We sell floor-care products for homes and already have a station that charges a robot, empties its dust, refills its water and washes its pads. We need the robot for it: a robot vacuum with two spinning mop discs.

1. Volume 60,000 a year. Factory cost at most €150, without the station.
2. Pass under furniture 110 mm off the floor. Mass at most 4.2 kg.
3. Run 2.6 h in quiet mode on a 14.4 V pack. Drive at 0.25 m/s or faster. The fan must reach 13 kPa.
4. Hold 250 ml of dust and 30 ml of usable water.
5. Mop 250 mm wide. On the right, mop to within 5 mm of the line of the robot's side.
6. Cross carpet of 6 mm pile without the wet pads touching it.
7. Map rooms in the dark, see obstacles and stairs, and stop when pushed with 5 N from the front.
8. Users empty the bin, clear hair from the brushes and change pads without tools. The battery comes out with a screwdriver.
9. Meet IEC 60335-2-2, including flame resistance around battery and electronics.
10. Fit the station. Sizes are from the robot's centre and the floor:
   - a cradle for a round body of 175 mm radius;
   - a washing dish for both pads, centred 69.2 mm either side and 102 mm behind;
   - charging contacts of 30 x 5 mm, 10° either side of straight back, 64 mm up, 20 V, with an infrared beacon between them;
   - two guide horns of 14 x 12 mm, 28 mm either side, 37 mm up, reaching 8 mm in; the right one supplies water;
   - dust suction of 15 kPa through an opening 40 mm wide, from 34 to 72 mm up, 28.3° to the right of straight back;
   - a floor tongue on the centreline, 24 mm wide and 20 mm high, reaching 25 mm under the rear.

# The design

The station fixes more than it seems to. It sets the body's radius, both mop centres and most of the rear wall. What I can still choose is how the discs lift and reach the wall, where bin and battery go, and how everything stacks under 110 mm.

**What the rear leaves free**

The discs sit at x ±69.2, y -102. With pads of Ø138 they sweep 138.4 + 138 = 276 mm, and the gap between them is 0.4 mm. The underside there is raised to 21 mm, so that the carriers can lift. The gear cases fill the height from about 19 to 54 mm.

A bin at the rear, as a drawer, would have only the 23 mm between gear cases and ceiling. For 250 ml it would need about 109 cm², which is the room of fan, tank and ducts. I put the bin between the wheels, behind the roller, where it can reach down to 26 mm. It steps up over the roller's throat. Inside, the rear part gives about 245 ml and the part over the throat about 80 ml. Filter and lid grips take some 40 ml of that, which leaves about 285 ml.

The battery follows from the run time. One string of four cells holds about 37 Wh, or 14 W for 2.6 h, too little for fan, brushes and computer together. Eight 18650 cells, 14.4 V and 5.2 Ah, hold 75 Wh, or 28.8 W. They fit two by two in section in a bay of 135 x 39 mm between caster and roller. The pack hangs on two screws and comes out from below.

Mapping in the dark rules out a camera alone, so a laser scanner stands in a turret. The deck is at 82 mm and the turret's top at 100 mm. A camera with two line lasers looks out of the bumper, and four cliff sensors sit in the front rim.

**Lifting and swinging the mops**

A lift motor for each disc would be the obvious way, but it adds two gear motors, and the cost aim speaks against that. Instead, the spin motor does both jobs. Forward, a cam's stop drives the spindle. In reverse, a one-way clutch holds the spindle still, and the cam's ramp raises it 10 mm in 220°. The lift works against about 6 N of spring and weight: 6 N x 10 mm / 3.84 rad = 0.016 N m before friction. The drive is rated at 0.15 N m. The ramp also runs 3 mm below floor level, so the spring always presses the pad.

Scrubbing takes 3.4 N x 0.5 x 47 mm = 0.08 N m, again well inside 0.15. The reduction is 64/12 x 42/12 x 42/12 = 65:1, which gives about 168 rpm.

To reach the wall, a disc fixed 38 mm further out would leave a 38 mm dry strip down the middle all the time. So the right gear case swings 40° about a pivot 55.2 mm from its spindle, which moves the disc 37.8 mm outward. A small gear motor turns a toothed sector. A spring draws the case out with 10 N x 22 mm = 0.22 N m, so an obstacle can push the disc back in.

**Wheels and brushes**

The tyres are Ø70 x 22, on trailing arms 50 mm long that droop 30°, or 25 mm. The reduction is 57:1, so 4,600 rpm at the motor gives 80 rpm and 0.29 m/s. Each wheel is rated at 0.22 N m, or 6.3 N at the tyre. Rolling on carpet at a tenth of the weight takes 3.8 N, and the pads drag with 3.4 N on hard floor, so the two wheels' 12.6 N suffice. The arm's spring pulls 10.4 N on a 30 mm lever, which is 6.2 N at the tyre. The robot therefore still settles on the arms' stops while the mops press.

Wheels and mops share one pinion and one stepped gear, in module 0.6. That gives four and eight copies per robot from two moulds, and it serves the cost. All driven axes except the fan and the scanner use brushed motors for the same reason.

A wheel stalled at 0.8 N m would put 48 N on its last mesh, or 48 / (3.9 x 0.6 x 0.33) = 62 MPa, which is close to what acetal bears. So the wheel drivers limit the current to 0.6 A. The motor draws 0.33 A at 5 mN m and about 0.045 A for each mN m more, which makes 11 mN m, or 11 x 57 x 0.8 = 500 mN m at the wheel. That holds a stall to 0.5 N m, or 39 MPa, and the controller cuts the motor when its encoder has stood still for 0.5 s.

The Ø43 roller floats with its housing, sole and drive on a hinge behind it, from 1.3° down to 5° up, so it follows floor and carpet by its own weight. Its motor drives it at 6.1:1. A jam at 0.25 N m puts 40 N on the last teeth, and that is why these gears are 6.4 mm wide. A rubber bellows joins the moving throat to the fixed bin well. The side brush reaches about 44 mm beyond the body.

**Materials and moulds**

At 60,000 a year nearly every plastic piece is injection moulded, with walls of about 2.4 mm in large shells and 1.6 to 2.5 mm in gear cases and ducts. Ribs and posts mostly have 0.6° of draft. The chassis carries battery and board, and the battery cover and the upper shell close them in, so these three are PC-ABS V0. Plain ABS for cover and shell would cost less and save 42 g, but it would miss the flame resistance that the brief asks for there. The other outer covers and the ducts are ABS. Arms, hoods and mop gear cases are PA6-GF30 for stiffness at the bearings. Bin and tank are clear PC; the user sees how full the bin is.

I avoid slides where I can. The chassis needs none: its screw towers are hollow from below, and its wheel openings and notches are shut off by the core. The upper shell has vents, sound holes and dust opening in its side. Turned 38° in its mould, it forms them with slides in only two directions. Gaskets are die-cut foam. The bin's emptying door is magnetic stainless strip, held by a magnet and opened by the station's suction.

Fan, scanner, camera, motors, pump, pack, bearings and sensors are bought.

**Leads, assembly, service**

The main board lies flat in the front half, cut out round the scanner's pocket, with plugs along its edges. The wheels' leads leave beside the arm pivots, where they move least. Water runs in 3 mm tubes from the right horn to a side tank, then through a two-channel pump to a nozzle over each disc. The carriers are open under the nozzles.

Caster, brush head and wheel modules go into the chassis first. Then come side brush motor, pump, mop drives, tank, ducts, fan, bin well and board. The upper shell arrives complete with scanner and keys and is screwed from below. Bumper, battery and the user's parts come last. The user lifts the lid and takes out the bin, or opens two latches under the robot to reach sole and roller. The discs hold by magnets.

**Check against the brief**

1. Cost: not costed; parts, moulds and assembly must be priced against the €150 before release. Shared gears, brushed motors, the motorless lift and few slides serve it.
2. Height 100 mm, met. Mass 3.84 kg, met.
3. Run time: to be tested, since 28.8 W allows the fan only part of its 60 W; the other loads must be added up to find that part. Speed 0.29 m/s, met. The fan is rated at 15 kPa, met.
4. Dust about 285 ml, met. Water about 40 ml between the probe's two levels, met.
5. Width 276 mm, met. The swung pad reaches 176.0 mm from the centreline and the bumper's band 176.3 mm, met.
6. Carpet: the pads lift 10 mm. Play in stem, spindle and pivot can let the right pad's outer edge sag by about 4 mm, which leaves about 6 mm and no reserve. This stays open: the swing's three journals need less than their 0.2 mm of play, and then a test.
7. Mapping and detection: to be tested. The bumper's springs push with 1.6 N at rest and 3.7 N at the full 4 mm, so 1.3 N of the 5 N is left for switches and friction. Whether that is enough isn't shown until both are measured.
8. Service: bin, roller, side brush and pads come off by hand, the battery after two screws, met.
9. Standard: to be tested. The chassis, the battery cover and the shell over the board are PC-ABS V0. The front frame before the board is plain ABS, the rear window and panel round the charging contacts are plain PC and ABS, and all three need flame-resistant grades too.
10. Station: all positions are drawn as the brief gives them, and the tongue has about 1 mm above and on each side, met; docking to be tested. The 20 V reaches the pack through a switch without a regulator, so the buyer must confirm the station's current limit.

Weak spots, open until the buyer agrees to them:
- The belly is 11 mm off the floor and its front edge is nearly upright, so higher sills stop the robot. Lower ones still have to lift a small caster, whose fork hangs only 7 mm off the floor.
- While the right disc is out, a 38 mm strip stays dry until the next lane.
- At full droop the spring leaves only about 3 N on a tyre.

design.py (build123d, millimetres) builds the pieces and their assembly, and ends with product, the parts list, where each made piece names the folder of its shop programs. Its other words: bodies: what moves as one, the first standing still; joins: how the copies of a body hold; joints: a tree, each at 0 in the pose drawn; after: joints that move first; loose: taken away before the rest moves; stops: copies that meet at the end of a range; couples: gears, screws, belts and cables; followers: pushed along until they touch; rolls: how it runs on the floor; springs: their two ends; cables: drawn only; order: each copy with the way it comes from, and how far; show: about six seconds of the product at work; along: threaded on before the wire is fixed; bends: pressed aside as the other moves; yearly: how many are made in a year; spec: the ratings, loads, sizes and flows of such a product; turn: leaves its place by turning; drives: what moves each axis; tools: tool points with their payload. Part 1 of 5:

FILE: design.py
"""Robot vacuum with two lifting mop discs. +y is forward, +x is the robot's right, the floor is z = 0."""

import functools
import math

from build123d import *
from build123d.topology.shape_core import SkipClean


# Body
R = 175  # at the rim
RIM_Z, DECK_Z, TOP_Z = 21, 82, 100
LEAN, EDGE_R = 1.2, 3  # degrees by which the side wall leans in; the blend at its top
WALL, THIN = 2.4, 1.6  # large shells; gear cases and ducts
DRAFT, FINE = 1.0, 0.6  # degrees: walls; ribs, posts and bores
SHUT_OFF = 3  # degrees: the sides of catches and notches, along which the halves of a mould meet
GATE_FLAT = 0.6  # depth of a flat that carries a gate
END_BEVEL = 22  # degrees, inside the ends of the side walls
BELLY_Z, BELLY_R = 11, 156.5
BELLY_TOP, FLOOR_Z = BELLY_Z + 2.2, RIM_Z + 2.2  # inner faces of the belly and of the raised floor round it
SEAT_Z = 79.4  # lid and front panel lie on this face
CEILING = SEAT_Z - WALL
LID_R, SEAM_Y = 155.7, 64
FRAME_R = 165.8  # wall behind the bumper
PILOT_L, CLEAR_L, PILOT_S, CLEAR_S = 2.3, 3.2, 1.7, 2.5  # holes for 2.9 and 2.2 thread-forming screws
PRESS = 0.09  # interference of a moulded seat or journal on a bought part; a shoulder or cover keeps the part in
LEAD_IN = 0.3  # chamfer at the mouth of a seat
COVE, THIN_COVE, ROOT = 1.1, THIN / 2, 0.6  # radii of inside corners: between walls, between thin walls, at the roots of ribs
RUN_OUT = 0.03  # a root's radius runs out so far inside its floor
STANDING, HANGING = 1, -1
PIN_HOLE = 2.04  # a gear's pin lies captive in blind holes of the case and its cover
FLUSH_Z = 13.9  # seat of the screws in the belly
BOARD_Z, BOARD_T = 57, 1.6  # main board
TOWER_Z = 66  # the upper shell stands on the chassis's towers
TOWERS = [(165.3, -22), (-165.3, -22), (66.3, 143.4), (-66.3, 143.4), (-126.5, 94.6), (141.5, -89), (48, -156), (-48, -156), (-112, -122)]

# Top
TURRET, TURRET_RING_D, TURRET_D, BADGE_D, BADGE_T = (0, 62), 88, 72, 63, 0.46
TURRET_POSTS = (90, 227, 313)
TURRET_SCREWS = [(TURRET[0] + i * 34.3, TURRET[1] + j * 34.3) for i in (-1, 1) for j in (-1, 1)]
LIDAR_FOOT_Z, LIDAR_POCKET_Z = 73, 58
BUTTON, BUTTON_D, BEZEL_D = (0, 130), 32, 39.5
KEYS = [(BUTTON[0], BUTTON[1] + j * 7.5) for j in (-1, 1)]  # home, power
KEY_BOARD_Z, KEY_BOARD_SCREWS = 71, [(i * 22, BUTTON[1]) for i in (-1, 1)]
BUTTON_PINS = [(i * 12.5, BUTTON[1]) for i in (-1, 1)]  # they slide in the key board
KEY_TRAVEL, KEY_SPARE = 0.25, 0.2  # to the click; the button's spare stroke and its play under the bezel
PANEL_SCREWS = [(i * x, y) for i in (-1, 1) for x, y in ((78, 110), (44, 130))]
LID_MAGNETS = [(i * x, y) for i in (-1, 1) for x, y in ((88, 4), (22, -138))]

# Side wall
SHELL_END, BUMPER_END = [(150, -5.7), (180, -20.7)], [(150, 2), (180, -7)]  # the lines on which upper shell and bumper end at the right
VENT_FROM, VENT_TO, VENT_COLUMNS, VENT_Z, VENT_PITCH = 204.1, 247.1, 25, 48.6, 5.75
VENT_OPEN = (range(2, 8), range(17, 23))  # the other columns are blind
SOUND_AT, SOUND_Z = 339, 46  # the speaker's small field
REAR_HALF, REAR_TOP = 54, 73.5
REAR_FLANGE = WALL + 0.15  # the rear panel's flange lies so far behind its face
STRIPE_L, STRIPE_H, STRIPE_Z = 104, 13.5, 64  # dark rear window
CONTACT_X, CONTACT_L, CONTACT_H, CONTACT_T, CONTACT_TILT, CONTACT_R = 30.5, 30, 5, 0.46, 10, 175.1
DOCK_X, DOCK_Z, GUIDE_Z = 28, 37, 17  # square pockets; lower edge of the guide rib under them
FLAP_AT, FLAP_W, FLAP_Z0, FLAP_Z1 = 298.3, 40, 34, 72
FLAP_PIN, FLAP_STOP = (168.2, 63), 169.55  # radius and height of its hinge, radius of its stop
DUCT_END, DUST_PORT_R, DUST_PORT_HALF = 163.4, 165.5, 20.8  # a gasket joins the emptying duct to the collar behind the flap
DUST_PORT_CREST = DUST_PORT_R + 2.5  # the collar's parting line and gate keep off the gasket's face
SHELL_TURN = 38  # the upper shell lies turned in its mould; vents, sound holes and flap run along its -x and -y

# Bumper
BUMPER_Z, BUMPER_TOP, BUMPER_IN, BUMPER_TRAVEL = RIM_Z - 0.2, 84.2, 160.5, 4
EYE_HALF, EYE_Z0, EYE_Z1, LASER_X = 65, 38, 69, 46
PANE_HALF, PANE_Y = 39, 166.4  # the flat middle of the window
STRIP_Z, STRIP_SCREW_R, STRIP_ANGLES = 17.4, 169.6, (2.6, 34, 61, 90, 119, 146, 177.4)
STRIP_TABS = (16, 56, 124, 164)  # on the strip's inner edge, each under a shallow recess of the chassis; they stop a slanted blow
GUIDE_PEGS, BUMPER_SWAY = [(i * 159.6, 33) for i in (-1, 1)], 2.3  # a blow from the side drives that peg back along a slanted face
BUFFER_X, BUFFER_Y0, BUFFER_Y1, BUFFER_Z = 98, 120.5, 136.5, 27  # return springs
BUMP_SWITCH, SWITCH_Z, PUSHER_Y = (77.5, 131), 24, 140.95
FRAME_SCREWS, FRAME_FOOT_Z = [(104.2, 107.9), (-104.2, 107.9), (-25, 150)], 30

# Underside
CASTER, CASTER_D, CASTER_TRAIL, CASTER_WHEEL_D = (0, 134.5), 45, 9, 24
CARPET = (29.7, 146)
CLIFF_R, CLIFF_ANGLES = 159.5, (26, 72.5, 107.5, 154)
CLIFF_FOOT_R = 150
HATCH = [(68, 50), (68, 117), (59, 123.6), (-60, 123.6), (-83.6, 108.5), (-83.6, 50)]  # ends at the roller's guard
HATCH_SNAPS = [(47, 123.6, 90), (-47, 123.6, 90), (68, 76, 0), (-83.6, 76, 180)]
DRAINS = [(105.6, -16.7), (105.6, -21)]
BAY, BAY_TOP = (-75, 60, 66, 105), 52  # battery bay
BATTERY_Z, BATTERY_SCREWS, BATTERY_EAR_Z = BELLY_Z + 2, [(BAY[0] - 3.5, 92.5), (BAY[1] + 3.5, 92.5)], 17.6  # the pack hangs on two screws, clear of its cover
PLUG_BAY, PLUG_BAY_TOP, BATTERY_LEAD = (-64, -41, 103, 117.5), 32, (-47, 112)  # the battery is unplugged here, from below
SOCKET_SCREW, SOCKET_EAR_Z = (-56, 112), 38
GUARD, GUARD_WINDOW = (-102, 106, -2.5, 59.7), (-84.4, 91.6, 5.4, 56.9)
COVER_TOP = BELLY_Z + 1.8  # inner face of the battery cover and the guard
LATCH_X, LATCH_Y, LATCH_Z, LATCH_HALF, LATCH_TOP = 76.6, -6.5, 19.2, 6.6, 29
GUARD_SNAPS, CATCH_Z = [(96, GUARD[3], 90), (-93, GUARD[3], 90)], 26.5
SNAP_HALF, SOLE_SNAP_HALF, BARB = 4.2, 2.4, (0.85, CATCH_Z + 0.47)  # half a catch's width at its root; reach and height of its barb
LIP_SCREWS, LIP_STUDS = [(x, 11.7) for x in (78.5, 28, -23, -73.5)], (59.5, -54.5)
BRUSH, BRUSH_ARMS = (115, 92.5), (89, 209, 329)
# Ribs of the chassis: from, to, top
LEFT_RIBS = [((-126.5, 94.6), BATTERY_SCREWS[0], 36), ((-126.5, 94.6), (-120, 64.5), 33), ((-120, 64.5), (-104, 93.6), 33)]
RIGHT_RIBS = [((61.5, 98.6), (88, 94.5), BOARD_Z), ((76, 64), (76, 96.4), BOARD_Z)]
BAY_RIBS = [((-33, 116), (-33, 106), 48)]
CHAMBER_RIBS = [((-55, -133), (-40.3, -122), 48), ((51.5, -137.7), (13.8, -122), 31), ((9, -128), (9, -156), 31), ((-35, -128), (-22, -156), 31), ((-48, -156), (48, -156), 31)]
TOWER_RIBS = [((-112, -122), (-98, -111), 48), ((-112, -122), (-48, -156), 31), ((-48, -156), (-55, -133), 48), ((48, -156), (51.5, -137.7), 48), ((51.5, -137.7), (33.6, -104.5), 48), ((141.5, -89), (148, -45), 33)]
FAN_CHAMBER = (-41.5, 15, -129, -88)  # walls round the suction motor
WELL_SCREWS, PUMP_SCREW, PUMP_PEG = [(51, -22.5), (0, -56.4)], (-76.4, -22.5), (-97, -22.5)

# Gears, all of one module
MODULE, SHIFT, BACKLASH = 0.6, 0.3, 0.12
PINION, STEP_WHEEL, AXLE_TEETH, MOP_TEETH, ROLLER_TEETH, SECTOR_TEETH = 12, 42, 56, 64, 21, 70
WHEEL_FACE, PINION_FACE, ROLLER_FACE = 3.2, 4.2, 6.4  # a jam puts 40 N on the roller's last two meshes: 32 MPa
PINION_SEAT = 3.4  # the motor's shaft ends on a shoulder in its pinion
MOTOR_SCREW = 8  # from the shaft
MOTOR_SCREWS = [(0, j * MOTOR_SCREW) for j in (-1, 1)]

# Drive wheels
TYRE_D, TYRE_W, HUB_D, TRACK, AXLE_Y = 70, 22, 60, 245, -7
ARM_L, ARM_X, ARM_DROP = 50, 134.5, 30  # pivot to axle, inboard face, degrees of droop
AXLE_Z, PIVOT_Y = TYRE_D / 2, AXLE_Y + ARM_L
ARM_DEPTH, ARM_SCREWS = 14.4, [(-13, -11.8), (-32, -13)]
LEVER_L, SPRING_X, SPRING_ANCHOR_Y = 30, 140, -37
WHEEL_WELL = [(109.6, -44), (151.5, -44), (151.5, 52.6), (137.5, 58.8), (109.6, 58.8)]
HOOD_TOP, HOOD_TOWER, HOOD_SCREWS = 71.5, (103.7, -9), [(120, 64.5), (157.8, 12)]
DROP_SWITCH, FINGER_L = (148.1, 21, 64.7), 29.2  # the arm's finger works it in the last 7 degrees of droop
SPRING_SLOT = (SPRING_X - 3.7, SPRING_X + 3.7, -41.5, 48.5)  # the spring is hooked on through the hood's roof

# Roller. With its housing, drive and sole it is the brush head, which floats on a hinge behind it.
ROLLER_D, ROLLER_Y, MOUTH = 43, 33.5, (-81, 86)
ROLLER_Z, ROLLER_X = ROLLER_D / 2, sum(MOUTH) / 2
THROAT, MOUTH_TOP, NECK_TOP, THROAT_TOP = (ROLLER_X - 27, ROLLER_X + 27, -2, 9), 31.5, 37.5, 48.6
SOLE, SPLIT_Z = (-83.1, 90.5, 6.4, 55.7), 16.4  # the sole's rim lies against the housing at this height
HEAD_HINGE, HEAD_ARMS, HEAD_PIN_D = (-20, SPLIT_Z), (38, -56), 6  # y and z; x of its two arms
HEAD_DROP, HEAD_RISE = 1.3, 5  # degrees: its weight presses the bristles up to 1.2 into the floor; a sill lifts the sole's edge to 11.5
TUNNEL, TUNNEL_R, TUNNEL_WALL = (-81.3, 88.4), ROLLER_D / 2 + 1, 1.9
SOLE_SNAPS = [(x, ROLLER_Y + j * (TUNNEL_R + TUNNEL_WALL), -90 * j) for x in (-66, 71) for j in (-1, 1)]
BOX_X, BOX_DEPTH, SPIGOT_D, SPIGOT_L = MOUTH[0] - 2.2, 12.4, 18.8, 4.2  # gear case
ROLLER_MOTOR, BOX_EARS, BOX_SCREW = (-15, 35.5), [(19.5, 4), (-19, 6)], (18.2, 27)  # in the gear case's frame

# Mops
MOP, PAD_D, PAD_T, PAD_HOLE, CARRIER_D = (69.2, -102), 138, 5.5, 27, 124
MOP_LIFT, CAM_TURN, MOP_SWING = 10, 220, 40
CAM_FLOAT = 66  # the ramp runs on 3 mm below the floor's level, so that the spring always presses the pad
CLUTCH_D, CLUTCH_W, CLUTCH_Z = 18, 5.4, 20  # the spindle slides in a one-way clutch
CLUTCH_FLATS, SPINDLE_FLATS = 16.5, 8.8  # they key the clutch to the gear case and to the spindle
DRIP_R = 30  # the carriers are open under the nozzles
CASE_Z, CASE_TOP, DOME_Z = 23.4, 44.3, 52.3
CASE_SCREWS = [(u, j * v) for u, v in ((12, 22), (44, 17.3)) for j in (-1, 1)]
LUG_Z, LUG_D, SPINDLE_Z0, SPINDLE_Z1, SPRING_SEAT_Z = 38.2, 3.4, 9, 42, 30
BRACKET_Z, BRACKET_LEGS = 49, [(i * 12.5, 27) for i in (-1, 1)]  # from the swing pivot
COLLAR_D, SLEEVE_D, SWING_SPRING_Z, PEG_TOP = 28, 31, 54, 54.5  # the gear case turns in the sector, and that in the bracket
SWING_PLAY = 0.2  # at each of its three journals; the disc levels itself on its stem
PUMP_PORTS = (-22, -6, 1)  # from the pump's screw
NOZZLES = [(i * 45, -120) for i in (-1, 1)]  # over the carriers; the pump rests while the right mop is out
OVERFLOW = (-87, -126)  # the tank breathes and spills here, over the left carrier

# Air and water
BIN, BIN_Z, STEP_Y, STEP_Z = (-64, 64, -53, 16.5), 26, -10, THROAT_TOP + 2
BIN_CATCH_Y, BIN_CATCH_Z, BIN_CATCH_HALF = -18, 68, 6  # a catch at each end locks the lid to the bin
FILTER, PORT, DOOR_Z = (-44, 12, 33, 71), (24, 42, 34, 56), 31  # x and z of the bin's rear windows; the lower edge of its door
FILTER_H, FILTER_T, FILTER_GAP = 46, 9.4, 1.4  # the gap holds its gasket of 2
BIN_SENSOR = (-16, -38.6)  # under the well; it feels a magnet on the filter
BLOWER_X, BLOWER_Z, BLOWER_MOUNT_Y = -14, 50.5, -104
DUCT_Z, DUCT_TOP = 55, 75
DUCT_SCREWS = [(108, -20), (143, -20)]  # along and across the emptying duct
EXHAUST = [(-44, -65.5), (-64, -65.5), (-101, -129), (-70, -148.5), (-52, -88.5), (-44, -88.5)]
EXHAUST_SCREWS = [(-55, -133), (-98, -111)]
TANK, TANK_Z, TANK_TOP = [(-110, -49), (-158, -49), (-150, -70), (-132, -98), (-112, -104)], 26, 62
TANK_SCREWS, TANK_PORTS, LEVEL_PROBE = [(-106.5, -82), (-124, -106)], [(-118, -60), (-122, -92), (-140, -60)], (-130, -74)  # ports: to the pump, refill, overflow

# Electronics
BOARD = [(-103, 66), (-44, 66), (-44, 104.5), (65, 104.5), (65, 40), (100, 40), (100, 115), (54, 138), (31, 138), (24, 145), (-29, 145), (-36, 138), (-54, 138), (-103, 113)]
# Each plug's middle, the way that its row of pins runs, and their number
PLUGS = {"battery": (-55, 98, 0, 7), "left wheel": (-92, 70.5, 0, 7), "roller": (-57, 71, 0, 2), "tank": (-74, 70.5, 0, 6), "left mop": (-98.5, 81, 90, 5), "blower": (-98.5, 97.5, 90, 6), "pump": (-89, 114, 0, 2),
         "dock": (95.5, 48.5, 90, 5), "right wheel": (95.5, 64.5, 90, 7), "right mop": (95.5, 82.5, 90, 7), "swing": (95.5, 99.5, 90, 6), "side brush": (88, 115, 0, 2), "speaker": (69, 61, 90, 2), "lidar": (69, 82, 90, 5),
         "left sensors": (-58, 127, 0, 8), "right sensors": (56, 124.5, 0, 11), "camera": (15, 140, 0, 4), "keys": (45, 109, 0, 5)}
PLUG_PITCH, PLUG_TOP = 2, BOARD_Z + BOARD_T + 6
BOARD_TOWERS, BOARD_BOSS, BOARD_POST = [(-33, 116), (58, 112)], (-66, 85), (76, 79)
BOARD_SCREWS = [*BOARD_TOWERS, BOARD_BOSS, BOARD_POST]
EYE_FEET, EYE_FOOT_Z = [(i * 38, 131) for i in (-1, 1)], 38


# ---------------------------------------------------------------- outlines and features

def polar(radius, degrees, about=(0, 0)):
    return (about[0] + radius * math.cos(math.radians(degrees)), about[1] + radius * math.sin(math.radians(degrees)))


def turned_by(points, degrees, about=(0, 0)):
    return [polar(math.hypot(*p), degrees + math.degrees(math.atan2(p[1], p[0])), about) for p in points]


def both_sides(points):
    return [(i * x, y) for i in (1, -1) for x, y in points]


def rim(z):
    """Radius of the side wall at that height."""
    return R - (z - RIM_Z) * math.tan(math.radians(LEAN))


def poly(points, r=0):
    """r rounds all corners; a point's third number rounds that one."""
    with BuildSketch() as outline:
        area = sum(a[0] * b[1] - a[1] * b[0] for a, b in zip(points, [*points[1:], points[0]]))
        Polygon(*(p[:2] for p in (points if area > 0 else points[::-1])), align=None)
        if r:
            fillet(outline.vertices(), r)
        for x, y, radius in (p for p in points if len(p) == 3):
            fillet(outline.vertices().sort_by_distance((x, y))[0], radius)
    return outline.sketch


def rect(x0, x1, y0, y1, r=0):
    return poly([(x0, y0), (x1, y0), (x1, y1), (x0, y1)], r)


def disc(d, *centres):
    with BuildSketch() as outline:
        with Locations(*(centres or [(0, 0)])):
            Circle(d / 2)
    return outline.sketch


def hexagon(flats):
    return poly([polar(flats / math.sqrt(3), 60 * k) for k in range(6)])


def fan(radius, start, end):
    """A wedge from the origin that covers the circle of that radius between two angles."""
    return poly([(0, 0), *(polar(1.5 * radius, start + (end - start) * k / 4) for k in range(5))])


def hull(*circles):
    """The outline of a band stretched round circles (x, y, radius)."""
    far = [max(circles, key=lambda c: c[2] + c[0] * math.cos(k / 115) + c[1] * math.sin(k / 115)) for k in range(722)]
    ring = [c for c, before in zip(far, far[-1:] + far) if c != before]
    ways = [math.degrees(math.atan2(b[1] - a[1], b[0] - a[0]) - math.acos((a[2] - b[2]) / math.dist(a[:2], b[:2]))) for a, b in zip(ring, ring[1:] + ring[:1])]
    with BuildSketch() as outline:
        with BuildLine():
            for a, b, came, goes in zip(ring, ring[1:] + ring[:1], ways[-1:] + ways, ways):
                ThreePointArc(polar(a[2], came, a), polar(a[2], came + (goes - came) % 360 / 2, a), polar(a[2], goes, a))
                Line(polar(a[2], goes, a), polar(b[2], goes, b))
        make_face()
    return outline.sketch


def slot(a, b, width):
    return hull((*a, width / 2), (*b, width / 2))


def grown(outline, by):
    with BuildSketch() as result:
        add(outline)
        offset(amount=by, kind=Kind.INTERSECTION)
    return result.sketch


def drafted(outline, z0, z1, angle=FINE):
    """The outline carried from z0 to z1. It narrows on the way by the draft angle, or widens if that is negative."""
    solids = []
    for face in outline.faces():
        solid = Solid.extrude(Pos(0, 0, z0) * face, (0, 0, z1 - z0))
        if angle:
            sides = [f for f in solid.faces() if abs(f.normal_at().Z) < 0.5]
            solid = solid.draft(sides, Plane((0, 0, z0), z_dir=(0, 0, z1 - z0)), angle)
        solids.append(solid)
    return solids[0] if len(solids) == 1 else Part(solids)


def level(shapes, z):
    """Those faces or edges that lie flat at that height."""
    return [shape for shape in shapes if abs(shape.center().Z - z) < 0.001 and shape.bounding_box().size.Z < 0.001]


def rounded(solid, r, z):
    """The solid with its edges at that height rounded."""
    return solid.fillet(r, level(solid.edges(), z))


def rooted(solid, floor, r=ROOT, way=STANDING):
    """A rib, wall or boss with a radius at its root. The floor, or the ceiling that it hangs from, is a height or a solid."""
    floor = floor if isinstance(floor, Solid) else drafted(disc(4 * R), floor - way * 20, floor, 0)
    sunk = Pos(0, 0, -way * RUN_OUT) * floor
    joined = solid + sunk
    above = joined.fillet(r, new_edges(solid, sunk, combined=joined)) - Pos(0, 0, way * RUN_OUT / 2) * sunk
    return max(above.solids(), key=lambda part: way * part.center().Z)


def braced(*solids):
    """Walls and ribs that run into each other, with a radius in each upright corner between them."""
    joined = solids[0].fuse(*solids[1:])
    return joined.fillet(COVE, [edge for edge in new_edges(*solids, combined=joined) if abs((edge % 0.5).Z) > 0.9])


def spun(profile, at=(0, 0), start=0, arc=360):
    """The profile (radius, z) revolved about an upright axis."""
    return Pos(*at) * Rot(0, 0, start) * Solid.revolve((Plane.XZ * poly(profile)).face(), arc, Axis.Z)


def across(profile, x0, x1):
    """The profile (y, z), or an outline in that plane, carried along x."""
    return Plane.YZ * drafted(poly(profile) if isinstance(profile, list) else profile, x0, x1, 0)


def pad(outline, z0, z1, angle=FINE, on=Plane.XY):
    add(on * drafted(outline, z0, z1, angle))


def pocket(outline, z0, z1, angle=FINE, on=Plane.XY):
    """z0 is the mouth."""
    cut(on * drafted(outline, z0, z1, angle))


def pins(centres, d, z0, z1, angle=0, on=Plane.XY):
    one = drafted(disc(d), z0, z1, angle)
    return [on * (Pos(*c) * one) for c in centres]


def posts(centres, d, z0, z1, angle=FINE, on=Plane.XY):
    add(pins(centres, d, z0, z1, angle, on))


def holes(centres, d, z0, z1, angle=0, on=Plane.XY):
    cut(*pins(centres, d, z0, z1, angle, on))


def seats(centres, d, mouth, floor, lead=LEAD_IN):
    """Bores with a lead-in."""
    r = d / 2
    cut(*(spun([(0, mouth), (r + lead, mouth), (r, mouth + math.copysign(lead, floor - mouth)), (r, floor), (0, floor)], c) for c in centres))


def cove(builder, z, r):
    """Rounds the inside corners between the floor at that height and all that stands on it."""
    fillet([edge for floor in level(builder.faces(), z) for edge in floor.edges()], r)


def cut(*solids):
    with SkipClean():
        add(list(solids), clean=False, mode=Mode.SUBTRACT)


def facing(degrees):
    """An upright plane through the body's axis: its y is up, its z points outward at that angle."""
    return Plane((0, 0, 0), x_dir=(*polar(1, degrees + 90), 0), z_dir=(*polar(1, degrees), 0))


def band(r0, r1, z0, z1, start=0, arc=360):
    """A ring that follows the side wall, from r0 to r1 outside it."""
    return spun([(rim(z0) + r0, z0), (rim(z0) + r1, z0), (rim(z1) + r1, z1), (rim(z1) + r0, z1)], start=start, arc=arc)


def gate_flat(low, high):
    """It takes a flat off the front of a round wall (radius and height at its foot and its top); the gate's vestige lies on it."""
    return across([(low[0] - GATE_FLAT, low[1]), (R + 1, low[1]), (R + 1, high[1]), (high[0] - GATE_FLAT, high[1])], -20, 20)


def end_bevels(line, into, z0, z1):
    """They take the inner corner off both ends of a side wall, so that the mould parts along a diagonal of each end.

    The right end stands on that line, and the wall runs on from it to the front (into = 1) or to the rear (-1)."""
    along = (Vector(line[1]) - Vector(line[0])).normalized()
    inward = Vector(-along.Y, along.X) * into

    def on_end(radius, z):
        start = Vector(line[0]) + inward * (z - z0) * math.tan(math.radians(FINE))
        return start + along * (math.sqrt(start.dot(along) ** 2 - start.dot(start) + radius ** 2) - start.dot(along)) + Vector(0, 0, z)

    foot, slant = on_end(R - 0.2, z0), inward * math.tan(math.radians(END_BEVEL)) - along
    wedge = Solid.extrude(Face(Wire.make_polygon([foot - slant, foot + slant * 5, foot - along * 5 - inward])), on_end(rim(z1) - WALL + 0.1, z1) - foot)
    return wedge, mirror(wedge, Plane.YZ, mode=Mode.PRIVATE)


O = [(0, 0)]
REAR, FRONT, FLAP = facing(270), facing(90), facing(FLAP_AT)


# ---------------------------------------------------------------- gear trains

@functools.cache
def teeth(count, shift):
    """Involute teeth of 20 degrees; one tooth stands on +x."""
    pitch, alpha = MODULE * count / 2, math.radians(20)
    base, tip, root = pitch * math.cos(alpha), pitch + MODULE * (1 + shift), pitch - MODULE * (1.25 - shift)
    involute = lambda r: math.tan(a := math.acos(min(base / r, 1))) - a
    thick = MODULE * (math.pi / 2 + 2 * shift * math.tan(alpha)) - BACKLASH / 2
    half = lambda r: math.degrees(thick / (2 * pitch) + involute(pitch) - involute(r))
    flank = (root, (root + tip) / 2, tip)
    with BuildLine() as tooth:
        ThreePointArc(*(polar(r, -half(r)) for r in flank))
        Line(polar(tip, -half(tip)), polar(tip, half(tip)))
        ThreePointArc(*(polar(r, half(r)) for r in flank[::-1]))
        Line(polar(root, half(root)), polar(root, 360 / count - half(root)))
    return Face(Wire([edge.rotate(Axis.Z, 360 * k / count) for k in range(count) for edge in tooth.edges()]))


def apart(a, b):
    """Centre distance of two gears."""
    return MODULE * (a + b) / 2


def between(a, to_a, b, to_b):
    """The centre that lies at these distances from a and b, left of the way from a to b."""
    span = math.dist(a, b)
    turn = math.acos((span ** 2 + to_a ** 2 - to_b ** 2) / (2 * span * to_a))
    return polar(to_a, math.degrees(math.atan2(b[1] - a[1], b[0] - a[0]) + turn), a)


def clocked(centres, pairs, first=0):
    """The angle of each gear at which its teeth mesh with those of the gear before it."""
    angles = [first]
    for a, b, (own, mate) in zip(centres, centres[1:], pairs):
        way = math.degrees(math.atan2(b[1] - a[1], b[0] - a[0]))
        angles.append(way + 180 - 180 / mate + (way - angles[-1]) * own / mate)
    return angles


STEP = apart(PINION, STEP_WHEEL)
# Each train is listed from its output to its motor.
ARM_FIRST = polar(STEP, 161)
WHEEL_TRAIN = [(-ARM_L, 0), between((-ARM_L, 0), apart(AXLE_TEETH, PINION), ARM_FIRST, STEP), ARM_FIRST, (0, 0)]
WHEEL_PAIRS = [(AXLE_TEETH, PINION), (STEP_WHEEL, PINION), (STEP_WHEEL, PINION)]
MOP_TRAIN = [(0, 0), *((apart(MOP_TEETH, PINION) + k * STEP, 0) for k in range(3))]
MOP_PAIRS = [(MOP_TEETH, PINION), (STEP_WHEEL, PINION), (STEP_WHEEL, PINION)]
ROLLER_IDLER = (0, apart(ROLLER_TEETH, STEP_WHEEL))
ROLLER_TRAIN = [(0, 0), ROLLER_IDLER, between(ROLLER_MOTOR, STEP, ROLLER_IDLER, STEP), ROLLER_MOTOR]
ROLLER_PAIRS = [(ROLLER_TEETH, STEP_WHEEL), (STEP_WHEEL, PINION), (STEP_WHEEL, PINION)]
MOP_ARM = MOP_TRAIN[-1][0]
CASE_AT = 90 - MOP_SWING / 2  # the right gear case points this way from its spindle
SWING_PIVOT = polar(MOP_ARM, CASE_AT, MOP)
MOP_OUT = polar(MOP_ARM, CASE_AT + 180 + MOP_SWING, SWING_PIVOT)
SWING_MOTOR = (0, apart(SECTOR_TEETH, PINION))  # from the pivot
SWING_STOPS = [polar(25.1, CASE_AT + 90, MOP), polar(25.1, CASE_AT + MOP_SWING - 90, MOP_OUT)]
SWING_SENSORS = [Pos(*spindle, FLOOR_Z - 0.6) * Rot(0, 0, CASE_AT + turn) * Pos(CASE_SCREWS[0][0], j * 27.5) * Rot(0, 0, 90)
                 for spindle, turn, j in ((MOP, 0, 1), (MOP_OUT, MOP_SWING, -1))]  # in and out; each feels a magnet in the gear case
CASE_PEG, SECTOR_PEG = (-2, -18.5), polar(22.5, -106.5, (MOP_ARM, 0))  # of the swing spring, in the gear case's frame
STRIP_SCREWS = [polar(STRIP_SCREW_R, a) for a in STRIP_ANGLES]
CLIFF_SCREWS = [polar(CLIFF_FOOT_R, a) for a in CLIFF_ANGLES]
BRUSH_SCREWS = [polar(8.5, a, BRUSH) for a in (129, 309)]
BRACKET_SCREWS = turned_by(BRACKET_LEGS, 0, SWING_PIVOT)
DUCT_TOWERS = turned_by(DUCT_SCREWS, FLAP_AT) + EXHAUST_SCREWS
ROLLER_BOX = Plane((BOX_X, ROLLER_Y, ROLLER_Z), x_dir=(0, -1, 0), z_dir=(-1, 0, 0))
ROLLER_MOTOR_SCREWS = [polar(MOTOR_SCREW, a, ROLLER_MOTOR) for a in (0, 180)]


# ---------------------------------------------------------------- chassis

def mop_recess(more):
    """The raised part of the underside, which takes the lifted and the swung mop."""
    radius, tip = PAD_D / 2 + 4 + more, 10 - more
    nose = (0, MOP[1] + math.sqrt((radius + tip) ** 2 - MOP[0] ** 2))
    touch = [(i * MOP[0] * tip / (radius + tip), nose[1] + (MOP[1] - nose[1]) * tip / (radius + tip)) for i in (1, -1)]
    with BuildSketch() as outline:
        with BuildLine():
            ThreePointArc(touch[1], (0, nose[1] - tip), touch[0])
            RadiusArc(touch[0], (MOP[0], MOP[1] + radius), radius)
            Line((MOP[0], MOP[1] + radius), (MOP_OUT[0], MOP[1] + radius))
            RadiusArc((MOP_OUT[0], MOP[1] + radius), (MOP_OUT[0] + radius, MOP[1]), radius)
            Polyline((MOP_OUT[0] + radius, MOP[1]), (MOP_OUT[0] + radius, -200), (-MOP[0] - radius, -200), (-MOP[0] - radius, MOP[1]))
            RadiusArc((-MOP[0] - radius, MOP[1]), (-MOP[0], MOP[1] + radius), radius)
            RadiusArc((-MOP[0], MOP[1] + radius), touch[1], radius)
        make_face()
    return outline.sketch


def rear_slope(inset):
    """The line of the belly's slanted rear edge: a point below the floor, its foot and its top."""
    low, high, rise = BELLY_R - 2.5 - inset / 2, 171 - inset * 2.5, RIM_Z - BELLY_Z
    return [(low + k * (high - low), BELLY_Z + inset + k * rise) for k in (-1, 0, 1)]


def brush_dome(inset):
    """The hollow in which the side brush turns."""
    z, top = BELLY_Z + inset, RIM_Z + inset
    foot, knee = (52 + inset, z - 1), (33 + inset / 3, z + 1.2)
    return spun([(0, z - 3.2), (2 * foot[0] - knee[0], z - 3.2), (*knee, 40), (22 + inset / 2, z + 5, 15), (15 + inset, top + 0.5), (0, top + 0.5)], BRUSH)


def belly(inset):
    """The shape of the underside below the rim, or with an inset the room inside it."""
    z, top, more = BELLY_Z + inset, RIM_Z + inset, 0.4 * inset
    low, high = BELLY_R - inset * 0.8, BELLY_R + 2 - inset * 0.8
    side = [(low, z, COVE), (high, top), (0, top)] if inset else [(low, z), (high, top + RUN_OUT, ROOT), (high + 1, top + RUN_OUT), (0, top + 1)]
    with BuildPart() as tub:
        add(spun([(0, z), *side], start=-4 - more, arc=188 + 2 * more))
        add(spun([(0, z), *rear_slope(inset)[1:], (0, top)], start=184 + more, arc=172 - 2 * more))
        cut(rooted(drafted(mop_recess(inset), z - 1, top + 1, 8), z, COVE) if inset else rounded(drafted(mop_recess(0), z - 1, top + RUN_OUT, 8), COVE, top + RUN_OUT))
        cut(brush_dome(inset))
    return tub.part


def under_belly():
    return drafted(disc(400), 0, RIM_Z, 0) - belly(0)


def wheel_openings():
    outline = [(109.9, -43.7, 2), (138, -43.7, 2), (138, -29), (147, -29), (151.2, -23), (151.2, 51.5), (145.5, 51.5), (145.5, 46.5), (109.9, 46.5)]
    return [drafted(poly([(i * x, *more) for x, *more in outline]), FLOOR_Z + 0.1, BELLY_Z - 1, 0) for i in (1, -1)]


def feather_edges():
    """What is taken off the belly's side wall where it would run out to nothing, at the caster's pocket and the wheels' openings."""
    within = spun([(0, BELLY_Z - 1), (BELLY_R - 1.3, BELLY_Z - 1), (BELLY_R + 0.9, RIM_Z), (0, RIM_Z)], start=90)
    at_caster = FRONT * drafted(poly([(-7.9, BELLY_Z - 1), (7.9, BELLY_Z - 1), (3, 15.6), (-3, 15.6)]), BELLY_R - 5, BELLY_R + 2, 0)
    return [at_caster, *(across([(35.6, BELLY_Z - 1), (44.2, RIM_Z), (51.5, RIM_Z), (51.5, BELLY_Z - 1)], i * 145, i * 155) - within for i in (1, -1))]


def cliff_notches():
    return [Rot(0, 0, a) * drafted(rect(CLIFF_R - 4.7, FRAME_R + 3, -12.2, 12.2, 2), BELLY_Z - 1, AXLE_Z + 1, -FINE) for a in CLIFF_ANGLES]


def latch_pockets():
    """Room for a fingertip behind each of the guard's latches."""
    return [drafted(rect(i * LATCH_X - 7.55, i * LATCH_X + 7.55, -14.55, 0, 1.5), BELLY_Z - 1, LATCH_Z - 2.2, SHUT_OFF) for i in (1, -1)]


def snap_places(snaps):
    return [Pos(x, y) * Rot(0, 0, way) for x, y, way in snaps]


def guard_outline(gap):
    return rect(GUARD[0] + gap, GUARD[1] - gap, GUARD[2] + gap, GUARD[3] - gap, 4 - gap)


def hatch_outline(gap, y0=GUARD[3], y1=200):
    return grown(poly(HATCH, 6), -gap) & rect(-100, 100, y0, y1) if gap else poly(HATCH, 6) & rect(-100, 100, y0, y1)


def head_bearings(z0):
    """Walls beside the arms of the brush head, from z0 to its hinge, each with half a bore."""
    y, z = HEAD_HINGE
    return [drafted(Pos(x + i * 5.4, y) * rect(-1.1, 1.1, -5.2, 5.2), z0, z) - across(disc(HEAD_PIN_D + 0.25, HEAD_HINGE), x - 10, x + 10) for x in HEAD_ARMS for i in (-1, 1)]


def battery_ears(width):
    return [slot((x, y), (x - math.copysign(4.5, x), y), width) for x, y in BATTERY_SCREWS]


def wheel_well(i, foot):
    """The walls round one wheel, with the webs to the bosses of its hood. They stand on the belly, on the raised floor and on the slope between."""
    (ax, ay), (bx, by), (x, y), (below, _, crest) = *HOOD_SCREWS, WHEEL_WELL[1], rear_slope(2.2)
    well, wall, floor = poly([(i * u, v) for u, v in WHEEL_WELL], 1), 2.3, BELLY_TOP - RUN_OUT
    webs = [drafted(web, foot, AXLE_Z - 1) for web in (rect(i * ax - 3, i * ax + 3, ay - 4.5, ay), rect(i * (bx - 5), i * bx, by - 3, by + 3))]
    raised = drafted(mop_recess(0) + (rect(-R, R, 0, R) - disc(2 * BELLY_R + 1)), foot, FLOOR_Z + 1, 0)
    walls = rooted(braced(drafted(grown(well, wall), foot, AXLE_Z), *webs), BELLY_TOP) + (rooted(drafted(grown(well, wall - RUN_OUT), foot, AXLE_Z), FLOOR_Z) & raised)
    add(walls - rounded(drafted(well, AXLE_Z, floor), ROOT, floor))
    add(rooted(drafted(rect(i * (x + 0.7), i * (x + wall - 0.05), y + 2, -14), foot, RIM_Z), spun([(below[0], 0), below, crest, (crest[0], 0)], start=90)))
    if i * BRUSH[0] > 0:  # and on the side brush's dome
        x, y = WHEEL_WELL[-1]
        add(rooted(drafted(rect(x + 1, x + 26, y - 0.15, y + wall - 0.05), foot, RIM_Z), brush_dome(2.2)))

def make_chassis():
    sides, foot, under, hatch_top, caster_top = (1, -1), BELLY_TOP - 1, BELLY_Z - 1, BELLY_TOP + 1.8, 31.2
    # Hollow towers, open underneath, whose roof takes a screw from below: places, top
    towers = [(TOWERS, TOWER_Z), (DUCT_TOWERS, DUCT_Z), (TANK_SCREWS, TANK_Z), (both_sides([HOOD_TOWER]), AXLE_Z)]
    # Bosses for screws from above: places, top, bottom of the hole, pilot
    bosses = [(both_sides(HOOD_SCREWS[:1]), AXLE_Z, 17.5, PILOT_L), (BRACKET_SCREWS, 26, 14, PILOT_L), (FRAME_SCREWS, FRAME_FOOT_Z, 21.8, PILOT_L), (EYE_FEET, EYE_FOOT_Z, 14, PILOT_L), (CLIFF_SCREWS, FLOOR_Z, 15.5, PILOT_S)]
    rim_bosses = both_sides(HOOD_SCREWS[1:])
    switch_pins = both_sides([(BUMP_SWITCH[0] + i * 3.25, BUMP_SWITCH[1]) for i in sides])
    pivots, flush = both_sides([SWING_PIVOT]), WELL_SCREWS + [PUMP_SCREW]
    blower = REAR * drafted(disc(43.6, (BLOWER_X, BLOWER_Z)), 90, 120, 0)
    hatch, (cx, cy) = hatch_outline(-2.2, GUARD[3] + 1.4), BOARD_TOWERS[1]
    bays = [rounded(drafted(outline, BELLY_TOP, top + 2.2), COVE + 2.2, top + 2.2)
            for outline, top in ((rect(BAY[0] - 2.2, BAY[1] + 2.2, BAY[2] - 2.2, BAY[3] + 2.2, 5), BAY_TOP), (grown(rect(*PLUG_BAY, 1.5), 2.2), PLUG_BAY_TOP))]
    floor_under = lambda p: hatch_top if p in BOARD_TOWERS else FLOOR_Z if p[1] < WHEEL_WELL[0][1] else BELLY_TOP
    ribs = lambda lines, z0=foot: [drafted(slot(p, q, 2), z0, top) for p, q, top in lines]
    with BuildPart() as chassis:
        pad(disc(2 * FRAME_R) + (disc(2 * (R - WALL - 0.3)) & poly([(-180, -21), (-160, -12), (160, -12), (180, -21), (180, -180), (-180, -180)])), under, FLOOR_Z, 0)
        cut(belly(2.2))
        for i in sides:
            wheel_well(i, foot)
        # Housings: battery bay, caster, carpet sensor, latch pockets, spring cradles, catches
        add([drafted(hatch, foot, hatch_top, 0), rooted(braced(*bays, drafted(rect(cx - 4.4, cx + 3.6, cy - 9, cy - 1), foot, BAY_TOP - 2), *ribs(BAY_RIBS)), hatch_top),
             *pins([SOCKET_SCREW], 5.4, PLUG_BAY_TOP + 1, SOCKET_EAR_Z, FINE), rooted(*pins([CASTER], CASTER_D + 4.4 - 2 * RUN_OUT, foot, 20, FINE), hatch_top) & drafted(grown(hatch, -0.1), foot, 19, 0),
             *(drafted(ear, BELLY_TOP, BATTERY_EAR_Z + 2) for ear in battery_ears(11.4)), *(drafted(ear, BATTERY_EAR_Z, 26) for ear in battery_ears(6.6)), *head_bearings(foot),
             rooted(rounded(*pins([CASTER], CASTER_D + 4.4, foot, caster_top, FINE), COVE + 2.2, caster_top), BELLY_TOP), rooted(*pins([CASTER], 8.4, 31, 40, FINE), caster_top, COVE),
             rooted(*pins([CARPET], 17.6, foot, 24, FINE), BELLY_TOP), *(drafted(rect(i * LATCH_X - 9.5, i * LATCH_X + 9.5, -16.7, GUARD[2] - 0.1), foot, LATCH_Z) for i in sides),
             *(drafted(Pos(i * BUFFER_X, BUFFER_Y0) * (rect(-5.2, 5.2, -2.2, 7) - rect(-3.2, 3.2, 0.15, 8)), foot, BUFFER_Z + 4) for i in sides),
             *(place * rooted(drafted(rect(-0.1, 2.2, -5, 5), foot, CATCH_Z), BELLY_TOP) for place in snap_places(HATCH_SNAPS + GUARD_SNAPS))])
        # Blower saddles, speaker cradle, the rib behind the rear panel, pegs, swing stops and nozzles
        add([*(rooted(drafted(Pos(BLOWER_X, BLOWER_MOUNT_Y + j * 4) * rect(-23, 23, -1.2, 1.2), RIM_Z + 1, BLOWER_Z - 6), FLOOR_Z) - blower for j in sides),
             Rot(0, 0, SOUND_AT) * rooted(drafted(rect(162.3, 165.7, -15.5, 15.5), RIM_Z + 1, SOUND_Z - 3), FLOOR_Z) - facing(SOUND_AT) * drafted(disc(28.2, (0, SOUND_Z)), 160, 170, 0),
             spun([(167.6, RIM_Z + 1), (169.9, RIM_Z + 1), (169.8, 26), (167.7, 26)], start=265, arc=10),
             *(rooted(pin, BELLY_TOP) for pin in pins(switch_pins, 4, foot, SWITCH_Z, FINE)), *pins(switch_pins, 1.9, SWITCH_Z - 1, SWITCH_Z + 5), *pins([PUMP_PEG], 4.4, foot, 24, FINE), *pins([PUMP_PEG], 2.5, 23, 27),
             *pins(pivots, 9, RIM_Z + 1, 30, FINE), *pins(SWING_STOPS, 6, RIM_Z + 1, 30, FINE), *pins([polar(MOP_TRAIN[2][0], 180 - CASE_AT, (-MOP[0], MOP[1]))], 3, RIM_Z + 1, 26), *pins(NOZZLES + [OVERFLOW], 3, RIM_Z + 1, 29, FINE)])
        add([*(rooted(*pins([p], 10, foot, top, FINE), floor_under(p)) for places, top in towers + [(BOARD_TOWERS, BOARD_Z)] for p in places),
             *(rooted(boss, BELLY_TOP) for places, top, _, pilot in bosses for boss in pins(places, 2 * pilot + 2, foot, top, FINE)), *pins(rim_bosses, 2 * PILOT_L + 1.8, RIM_Z + 1, AXLE_Z, FINE),
             *pins([BOARD_BOSS], 6.4, BAY_TOP + 1, BOARD_Z, FINE), *pins(flush, 9.4, foot, 15.6, FINE), *pins([PUMP_SCREW], 6.6, 15, 24, FINE)])
        x0, x1, y0, y1 = FAN_CHAMBER
        chamber = drafted(poly([(x0, y0, COVE + 2), (x1, y0, COVE + 2), (x1, y1), (x0, y1)]), foot, 54) - drafted(rect(x0 + 2, x1 - 2, y0 + 2, y1 + 5, COVE), 54, foot)
        add([*(rooted(walls, FLOOR_Z) for walls in (braced(chamber, *ribs(CHAMBER_RIBS)), *ribs(TOWER_RIBS))),
             rooted(braced(*ribs(LEFT_RIBS)), BELLY_TOP), rooted(braced(*ribs(RIGHT_RIBS, BELLY_Z), *pins([BOARD_POST], 5.6, BELLY_Z, BOARD_Z, FINE)), brush_dome(2.2))])
        # The underside, and the rib at its rear that guides it into the station
        cut(under_belly())
        outside, inside = [(19.6, -170.5), (14.8, -164.5, 4), (14.6, -140, 9)], [(12.9, -141.7, 7.3), (13.1, -165.1, 5.7), (17.6, -170.8)]
        flipped = lambda points: [(-x, *more) for x, *more in points[::-1]]
        add(drafted(poly(outside + flipped(outside) + flipped(inside) + inside), RIM_Z + 0.5, GUIDE_Z))
        cut(drafted(rect(-46, 46, -28, -5.5, 1), under, BELLY_Z + 0.3, 0), drafted(hatch_outline(0, GUARD[3] - 1), under, BELLY_Z + 1.8, 0), drafted(hatch_outline(0, GUARD[3] - 1, GUARD[3] + 1.4), under, BELLY_TOP + 0.1, 0),
            rounded(drafted(rect(*BAY, 2), BELLY_Z, BAY_TOP), COVE, BAY_TOP), rounded(drafted(rect(*PLUG_BAY, 1.5), BELLY_Z, PLUG_BAY_TOP), COVE, PLUG_BAY_TOP),
            *(drafted(ear, BELLY_Z, BATTERY_EAR_Z) for ear in battery_ears(7.4)), rounded(*pins([CASTER], CASTER_D, under, caster_top - 2.2, FINE), COVE, caster_top - 2.2), *pins([CARPET], 13.2, under, 25, FINE),
            *latch_pockets(), *wheel_openings(), *cliff_notches())
        cut(*feather_edges())
        cut(drafted(guard_outline(0), under, CATCH_Z + 0.1), *(drafted(rect(i * LATCH_X - 7, i * LATCH_X + 7, LATCH_Y, 0), LATCH_Z - 3, LATCH_Z + 1, 0) for i in sides),
            *(place * drafted(rect(-2.8, -0.05, -4.5, 4.5), BELLY_Z, BELLY_TOP + 2, 0) for place in snap_places(HATCH_SNAPS)),
            *(bore for i in sides for bore in pivot_bores(i)),
            *(drafted(hull((x, y - 0.15, 1.65), (x - math.copysign(BUMPER_SWAY, x), y - 0.4 - BUMPER_TRAVEL, 1.65), *((x + math.copysign(8, x), y - dy, 1.65) for dy in (0.15, 0.4 + BUMPER_TRAVEL))), RIM_Z - 0.1, FLOOR_Z + 1, 0) for x, y in GUIDE_PEGS),
            *(drafted(Pos(x, y) * rect(-3 - BUMPER_SWAY, 3 + BUMPER_SWAY, -2.7 - BUMPER_TRAVEL, 6, 2.7), RIM_Z - 0.1, FLOOR_Z + 1, 0) for x, y in STRIP_SCREWS),
            *pins([polar(STRIP_SCREW_R - 1, a) for a in STRIP_ANGLES], 16, RIM_Z - 0.1, FLOOR_Z + 1), *(spun([(159, RIM_Z - 0.1), (167, RIM_Z - 0.1), (167, RIM_Z + 0.7), (159, RIM_Z + 0.7)], start=a - 3, arc=6) for a in STRIP_TABS),
            drafted(hull((*MOP, 14), (*MOP_OUT, 14), (SWING_PIVOT[0], SWING_PIVOT[1] - MOP_ARM, 14)), RIM_Z - 1, FLOOR_Z + 1, 0))
        # Holes: tower bores and counterbores, then all that goes through
        cut(*(p for places, top in towers for p in pins(places, 7.1, under, top - 2, FINE)), *pins(BOARD_TOWERS, 7.1, under, BOARD_Z - 7, FINE), *pins(flush, 6, under, FLUSH_Z), *pins(pivots, 5.9, RIM_Z - 1, 28, FINE))
        cut(*(p for places, top in towers + [(pivots, 30), (WELL_SCREWS, 15.6)] for p in pins(places, CLEAR_L, top + 1, top - 3)), *pins([PUMP_SCREW], CLEAR_L, 25, 13),
            *(p for places, top, floor, pilot in bosses for p in pins(places, pilot, top + 1, floor)), *pins(rim_bosses, PILOT_L, AXLE_Z + 1, 23), *pins(BOARD_SCREWS, PILOT_S, BOARD_Z + 1, BOARD_Z - 8),
            drafted(Pos(*BATTERY_LEAD) * rect(-4.7, 4.7, -4.2, 4.2, 0.5), PLUG_BAY_TOP - 1, PLUG_BAY_TOP + 3, 0), *pins([SOCKET_SCREW], PILOT_S, PLUG_BAY_TOP - 1, SOCKET_EAR_Z + 1),
            *pins(BATTERY_SCREWS, PILOT_L, BATTERY_EAR_Z - 1, 26), *pins([CASTER], 4.2, 28, 41), *pins([(-MOP[0], MOP[1])], 28, RIM_Z - 1, FLOOR_Z + 1), *pins(NOZZLES + [OVERFLOW], 1.4, RIM_Z - 1, 30),
            *pins([BRUSH], 7.2, RIM_Z - 1, FLOOR_Z + 1), *pins(BRUSH_SCREWS, 3.4, RIM_Z - 1, FLOOR_Z + 1), *pins(both_sides(DRAINS), 2.4, under, BELLY_TOP + 1),
            *(place * drafted(rect(-1.55, 1.55, -2.05, 2.05), 0, 1, 0) for place in SWING_SENSORS))
    return chassis.part


def snap_arms(snaps, z, half=SNAP_HALF):
    """Tapered cantilever catches at the edge of a cover; their barbs rest on walls of the piece above, and each lets go at a pull of about 15 N."""
    hook = [(-1.7, z), (-0.2, z), (-0.35, CATCH_Z - 0.22), BARB, (BARB[0], CATCH_Z + 0.8), (-0.6, CATCH_Z + 3), (-1.45, CATCH_Z + 3)]
    arm = (Plane.XZ * drafted(poly(hook), -5, 5, 0)) & drafted(rect(-3, 3, -half, half), z, CATCH_Z + 4, SHUT_OFF)
    add([place * arm for place in snap_places(snaps)])


def make_battery_cover():
    """With the guard off, a finger lifts it by its rear edge."""
    with BuildPart() as cover:
        pad(hatch_outline(0.2), COVER_TOP, BELLY_Z, 0)
        cut(spun([(0, BELLY_Z), (CASTER_D / 2 + 5.5, BELLY_Z), (CASTER_D / 2 + 0.2, BELLY_Z + 0.9), (CASTER_D / 2 + 0.2, BELLY_Z + 2), (0, BELLY_Z + 2)], CASTER))
        snap_arms(HATCH_SNAPS, COVER_TOP)
    return cover.part


def frame_notches():
    """They clear the bumper's screw bosses, its springs and the cliff sensors."""
    return [*(drafted(Pos(x, y - BUMPER_TRAVEL / 2) * rect(-8.2, 8.2, -9.2, 9.2), FLOOR_Z, 33, SHUT_OFF) for x, y in STRIP_SCREWS),
            *(drafted(rect(i * (BUFFER_X - 10), i * (BUFFER_X + 7.7), 120, 144), FLOOR_Z, 33, SHUT_OFF) for i in (-1, 1)),
            *(Rot(0, 0, a) * drafted(rect(160, 170, -12.5, 12.5), FLOOR_Z, 27, SHUT_OFF) for a in CLIFF_ANGLES)]


def frame_foot(x, y, more=0):
    return Rot(0, 0, math.degrees(math.atan2(y, x))) * slot((math.hypot(x, y), 0), (FRAME_R - 4.6, 0), 8 + 2 * more)


def make_front_frame():
    """The dark wall behind the bumper."""
    ends, foot, top = poly([(0, 0), polar(200, -5.5), (200, 200), (-200, 200), polar(200, 185.5)]), (FRAME_R, FLOOR_Z), (FRAME_R - 0.62, CEILING)
    with BuildPart() as frame:
        add(spun([(FRAME_R - 2.7, FLOOR_Z), foot, top, (FRAME_R - 2.08, CEILING)], start=-10, arc=200) & drafted(ends, FLOOR_Z, CEILING))
        for x, y in FRAME_SCREWS:
            pad(frame_foot(x, y), FRAME_FOOT_Z, FRAME_FOOT_Z + 2.2, 0)
        holes(FRAME_SCREWS, CLEAR_L, FRAME_FOOT_Z, FRAME_FOOT_Z + 3)
        pocket(rect(-57, 57, 140, 170), CEILING + 1, EYE_FOOT_Z - 1, DRAFT)
        cut(*frame_notches(), gate_flat(foot, top))
    return frame.part


# ---------------------------------------------------------------- upper shell, top and rear

def rear_outline(gap):
    """The rear panel's outline, in the plane REAR."""
    half, top = REAR_HALF - gap, REAR_TOP - gap
    return hull((half - 8.5, top - 8, 8), (8.5 - half, top - 8, 8), (half - 7.6, 0, 8), (7.6 - half, 0, 8))


def bin_outline(gap, behind=0):
    return rect(BIN[0] - gap, BIN[1] + gap, BIN[2] - gap - behind, BIN[3] + gap, 8 + gap)


def at_bin_ends(x0, x1, half):
    """An outline at each of the bin's catches, from x0 to x1 beyond its end."""
    return [rect(i * (BIN[1] + x0), i * (BIN[1] + x1), BIN_CATCH_Y - half, BIN_CATCH_Y + half) for i in (-1, 1)]


@functools.cache
def shell_body():
    """The upper shell without the openings in its side wall."""
    ends = lambda more: poly([*((-x, y + more) for x, y in SHELL_END[::-1]), *((x, y + more) for x, y in SHELL_END), (180, -180), (-180, -180)])
    scoop = lambda z: spun([(0, z), (66, z), (77, z + 3.6), (0, z + 3.6)], (0, -91))
    with BuildPart() as shell:
        add(spun([(R, RIM_Z), (rim(81.5), 81.5, EDGE_R), (LID_R + 0.5, DECK_Z), (LID_R + 0.4, CEILING), (158.6, CEILING), (158.7, 79.3), (169.6, 79.2), (rim(77.2) - WALL, 77.2), (R - WALL, RIM_Z)], start=170, arc=200))
        add(drafted(ends(0), RIM_Z, DECK_Z + 1), mode=Mode.INTERSECT)
        cut(*end_bevels(SHELL_END, -1, RIM_Z, 77.2))
        pad(disc(2 * LID_R + 3) + (disc(2 * FRAME_R) - ends(-2.6)), CEILING, SEAT_Z, 0)
        add(scoop(CEILING) & drafted(disc(2 * 169) - disc(2 * LID_R + 2), CEILING, 80.5, 0))
        cut(scoop(SEAT_Z))  # finger recess
        cut(REAR * drafted(rear_outline(0), 160, 180, 0))
        # Lidar pocket
        add(rooted(rounded(drafted(rect(-41.2, 62.2, 20.8, 103.2, 5), CEILING + 1, LIDAR_POCKET_Z, DRAFT), COVE + 2.2, LIDAR_POCKET_Z), CEILING, COVE, HANGING))
        cut(rounded(drafted(rect(-39, 60, 23, 101, 3), SEAT_Z, 60.2, DRAFT), COVE, 60.2))
        posts(TURRET_SCREWS, 5.4, 60, LIDAR_FOOT_Z)
        holes(TURRET_SCREWS, PILOT_S, LIDAR_FOOT_Z, 61)
        holes([(50, 88)], 11, 61, 57)  # lidar lead
        pocket(bin_outline(0.8, 1.2) + at_bin_ends(0, 3.2, 9.6), SEAT_Z + 1, CEILING - 1, 0)
        holes([BUTTON], BUTTON_D + 3.6, SEAT_Z + 1, CEILING - 1)
        # Bosses and sockets
        rim_towers = [t for t in TOWERS if math.hypot(*t) > 160]
        posts(rim_towers, 6.4, 79.6, TOWER_Z)
        posts([t for t in TOWERS if t not in rim_towers], 6.4, CEILING, TOWER_Z)
        holes(TOWERS, PILOT_L, TOWER_Z, CEILING + 0.6)
        posts(KEY_BOARD_SCREWS, 5.2, CEILING, KEY_BOARD_Z + BOARD_T)
        holes(KEY_BOARD_SCREWS, PILOT_S, KEY_BOARD_Z, SEAT_Z - 1)
        posts(PANEL_SCREWS, 9, CEILING, 71.4)
        holes(PANEL_SCREWS, 5.8, SEAT_Z, 73.2, FINE)
        holes(PANEL_SCREWS, CLEAR_S, 74, 71)
        posts(LID_MAGNETS, 12.6, CEILING, 75.4, 0)
        posts(LID_MAGNETS, 9.4, 75.4, 72.8, 0)
        holes(LID_MAGNETS, 9.4, SEAT_Z, 77.2)
        holes(LID_MAGNETS, 6.1, 78, 74.2)
        # Ribs: over the blower, behind the rear panel, behind the front frame
        add(drafted(rect(BLOWER_X - 20, BLOWER_X + 20, BLOWER_MOUNT_Y - 1.1, BLOWER_MOUNT_Y + 1.1), CEILING, BLOWER_Z + 14) - REAR * drafted(disc(48.6, (BLOWER_X, BLOWER_Z)), 90, 120, 0))
        add(spun([(166.8, 79.6), (166.9, 73), (168.7, 73), (168.8, 79.6)], start=264, arc=12))
        for start in (25, 115):
            add(spun([(161.9, CEILING), (162, 74.2), (163.4, 74.2), (163.5, CEILING)], start=start + 3, arc=34))
    return shell.part


@functools.cache
def vent(width):
    """A rounded triangle that points down."""
    return hull(*((*polar(width * 0.33, a), width * 0.21) for a in (30, 150, 270)))


def slanted(outline, way, z, depth, slide):
    """An opening in the upper shell's side wall at that angle and height, carried along a slide's direction."""
    out = Vector(*polar(1, slide))
    return Solid.extrude((Pos(-depth * out) * facing(way - SHELL_TURN).location * Pos(0, z, rim(z)) * outline).face(), (depth + 1) * out)


def field(first, last, columns, z, most, pitch, largest, step):
    """Staggered openings that shrink toward the field's edges: column, angle, height and outline of each."""
    for column in range(columns):
        rows, edge = most - column % 2, min(column, columns - 1 - column)
        for up in (row - (rows - 1) / 2 for row in range(rows)):
            yield column, first + (last - first) * column / (columns - 1), z + up * pitch, vent(min(largest - step * abs(up), largest - step * (most / 2 - 0.6 - edge)))


def make_upper_shell():
    with BuildPart() as shell:
        add(shell_body(), rotation=(0, 0, -SHELL_TURN))
        vents = [slanted(outline, way, z, 4 if any(column in group for group in VENT_OPEN) else 1.1, 180) for column, way, z, outline in field(VENT_FROM, VENT_TO, VENT_COLUMNS, VENT_Z, 8, VENT_PITCH, 4.8, 0.8)]
        sound = [slanted(outline, way, z, 4, 270) for _, way, z, outline in field(SOUND_AT - 5.8, SOUND_AT + 5.8, 9, SOUND_Z, 6, 4.3, 3.1, 0.6)]
        cut(*vents, *sound, slanted(rect(-FLAP_W / 2 - 0.45, FLAP_W / 2 + 0.75, -0.4, FLAP_Z1 - FLAP_Z0 + 1, 4.5), FLAP_AT, FLAP_Z0, 5.2, 270))
    return shell.part


def make_lid():
    with BuildPart() as lid:
        add(spun([(0, SEAT_Z), (LID_R, SEAT_Z), (LID_R, DECK_Z - 0.4), (LID_R - 0.4, DECK_Z), (0, DECK_Z)]))
        pocket(rect(-160, 160, SEAM_Y - 0.2, 160) + disc(TURRET_RING_D + 0.8, TURRET), DECK_Z, SEAT_Z, 0)
        cut(across([(-160, SEAT_Z), (-150, SEAT_Z), (-160, SEAT_Z + 2.2)], -60, 60))  # room for a fingertip
        posts(LID_MAGNETS, 9, SEAT_Z, 77.4, 0)
        holes(LID_MAGNETS, 6.1, 77.4, 80.4)
    return lid.part


def make_front_panel():
    with BuildPart() as panel:
        add(spun([(0, SEAT_Z), (LID_R - 1.5, SEAT_Z), (LID_R - 1.5, DECK_Z - 0.6), (LID_R - 2.1, DECK_Z), (0, DECK_Z)]))
        pocket(rect(-160, 160, -160, SEAM_Y + 0.2) + disc(TURRET_RING_D + 0.8, TURRET), DECK_Z, SEAT_Z, 0)
        seats([BUTTON], BEZEL_D + 0.2, SEAT_Z, DECK_Z, 1.8)  # clears the bezel's gate
        posts(PANEL_SCREWS, 5.4, SEAT_Z, 73.2)
        holes(PANEL_SCREWS, PILOT_S, 73.2, 80)
    return panel.part


def inside_turret(bore=0):
    """The room inside the turret's ring and inside the slant from there up to the cap's skirt."""
    r = TURRET_D / 2
    return spun([(bore / 2, SEAT_Z + 0.1), (r + 0.45, SEAT_Z + 0.1), (r + 0.4, 83), (r - 0.2, 91), (bore / 2, 91)])
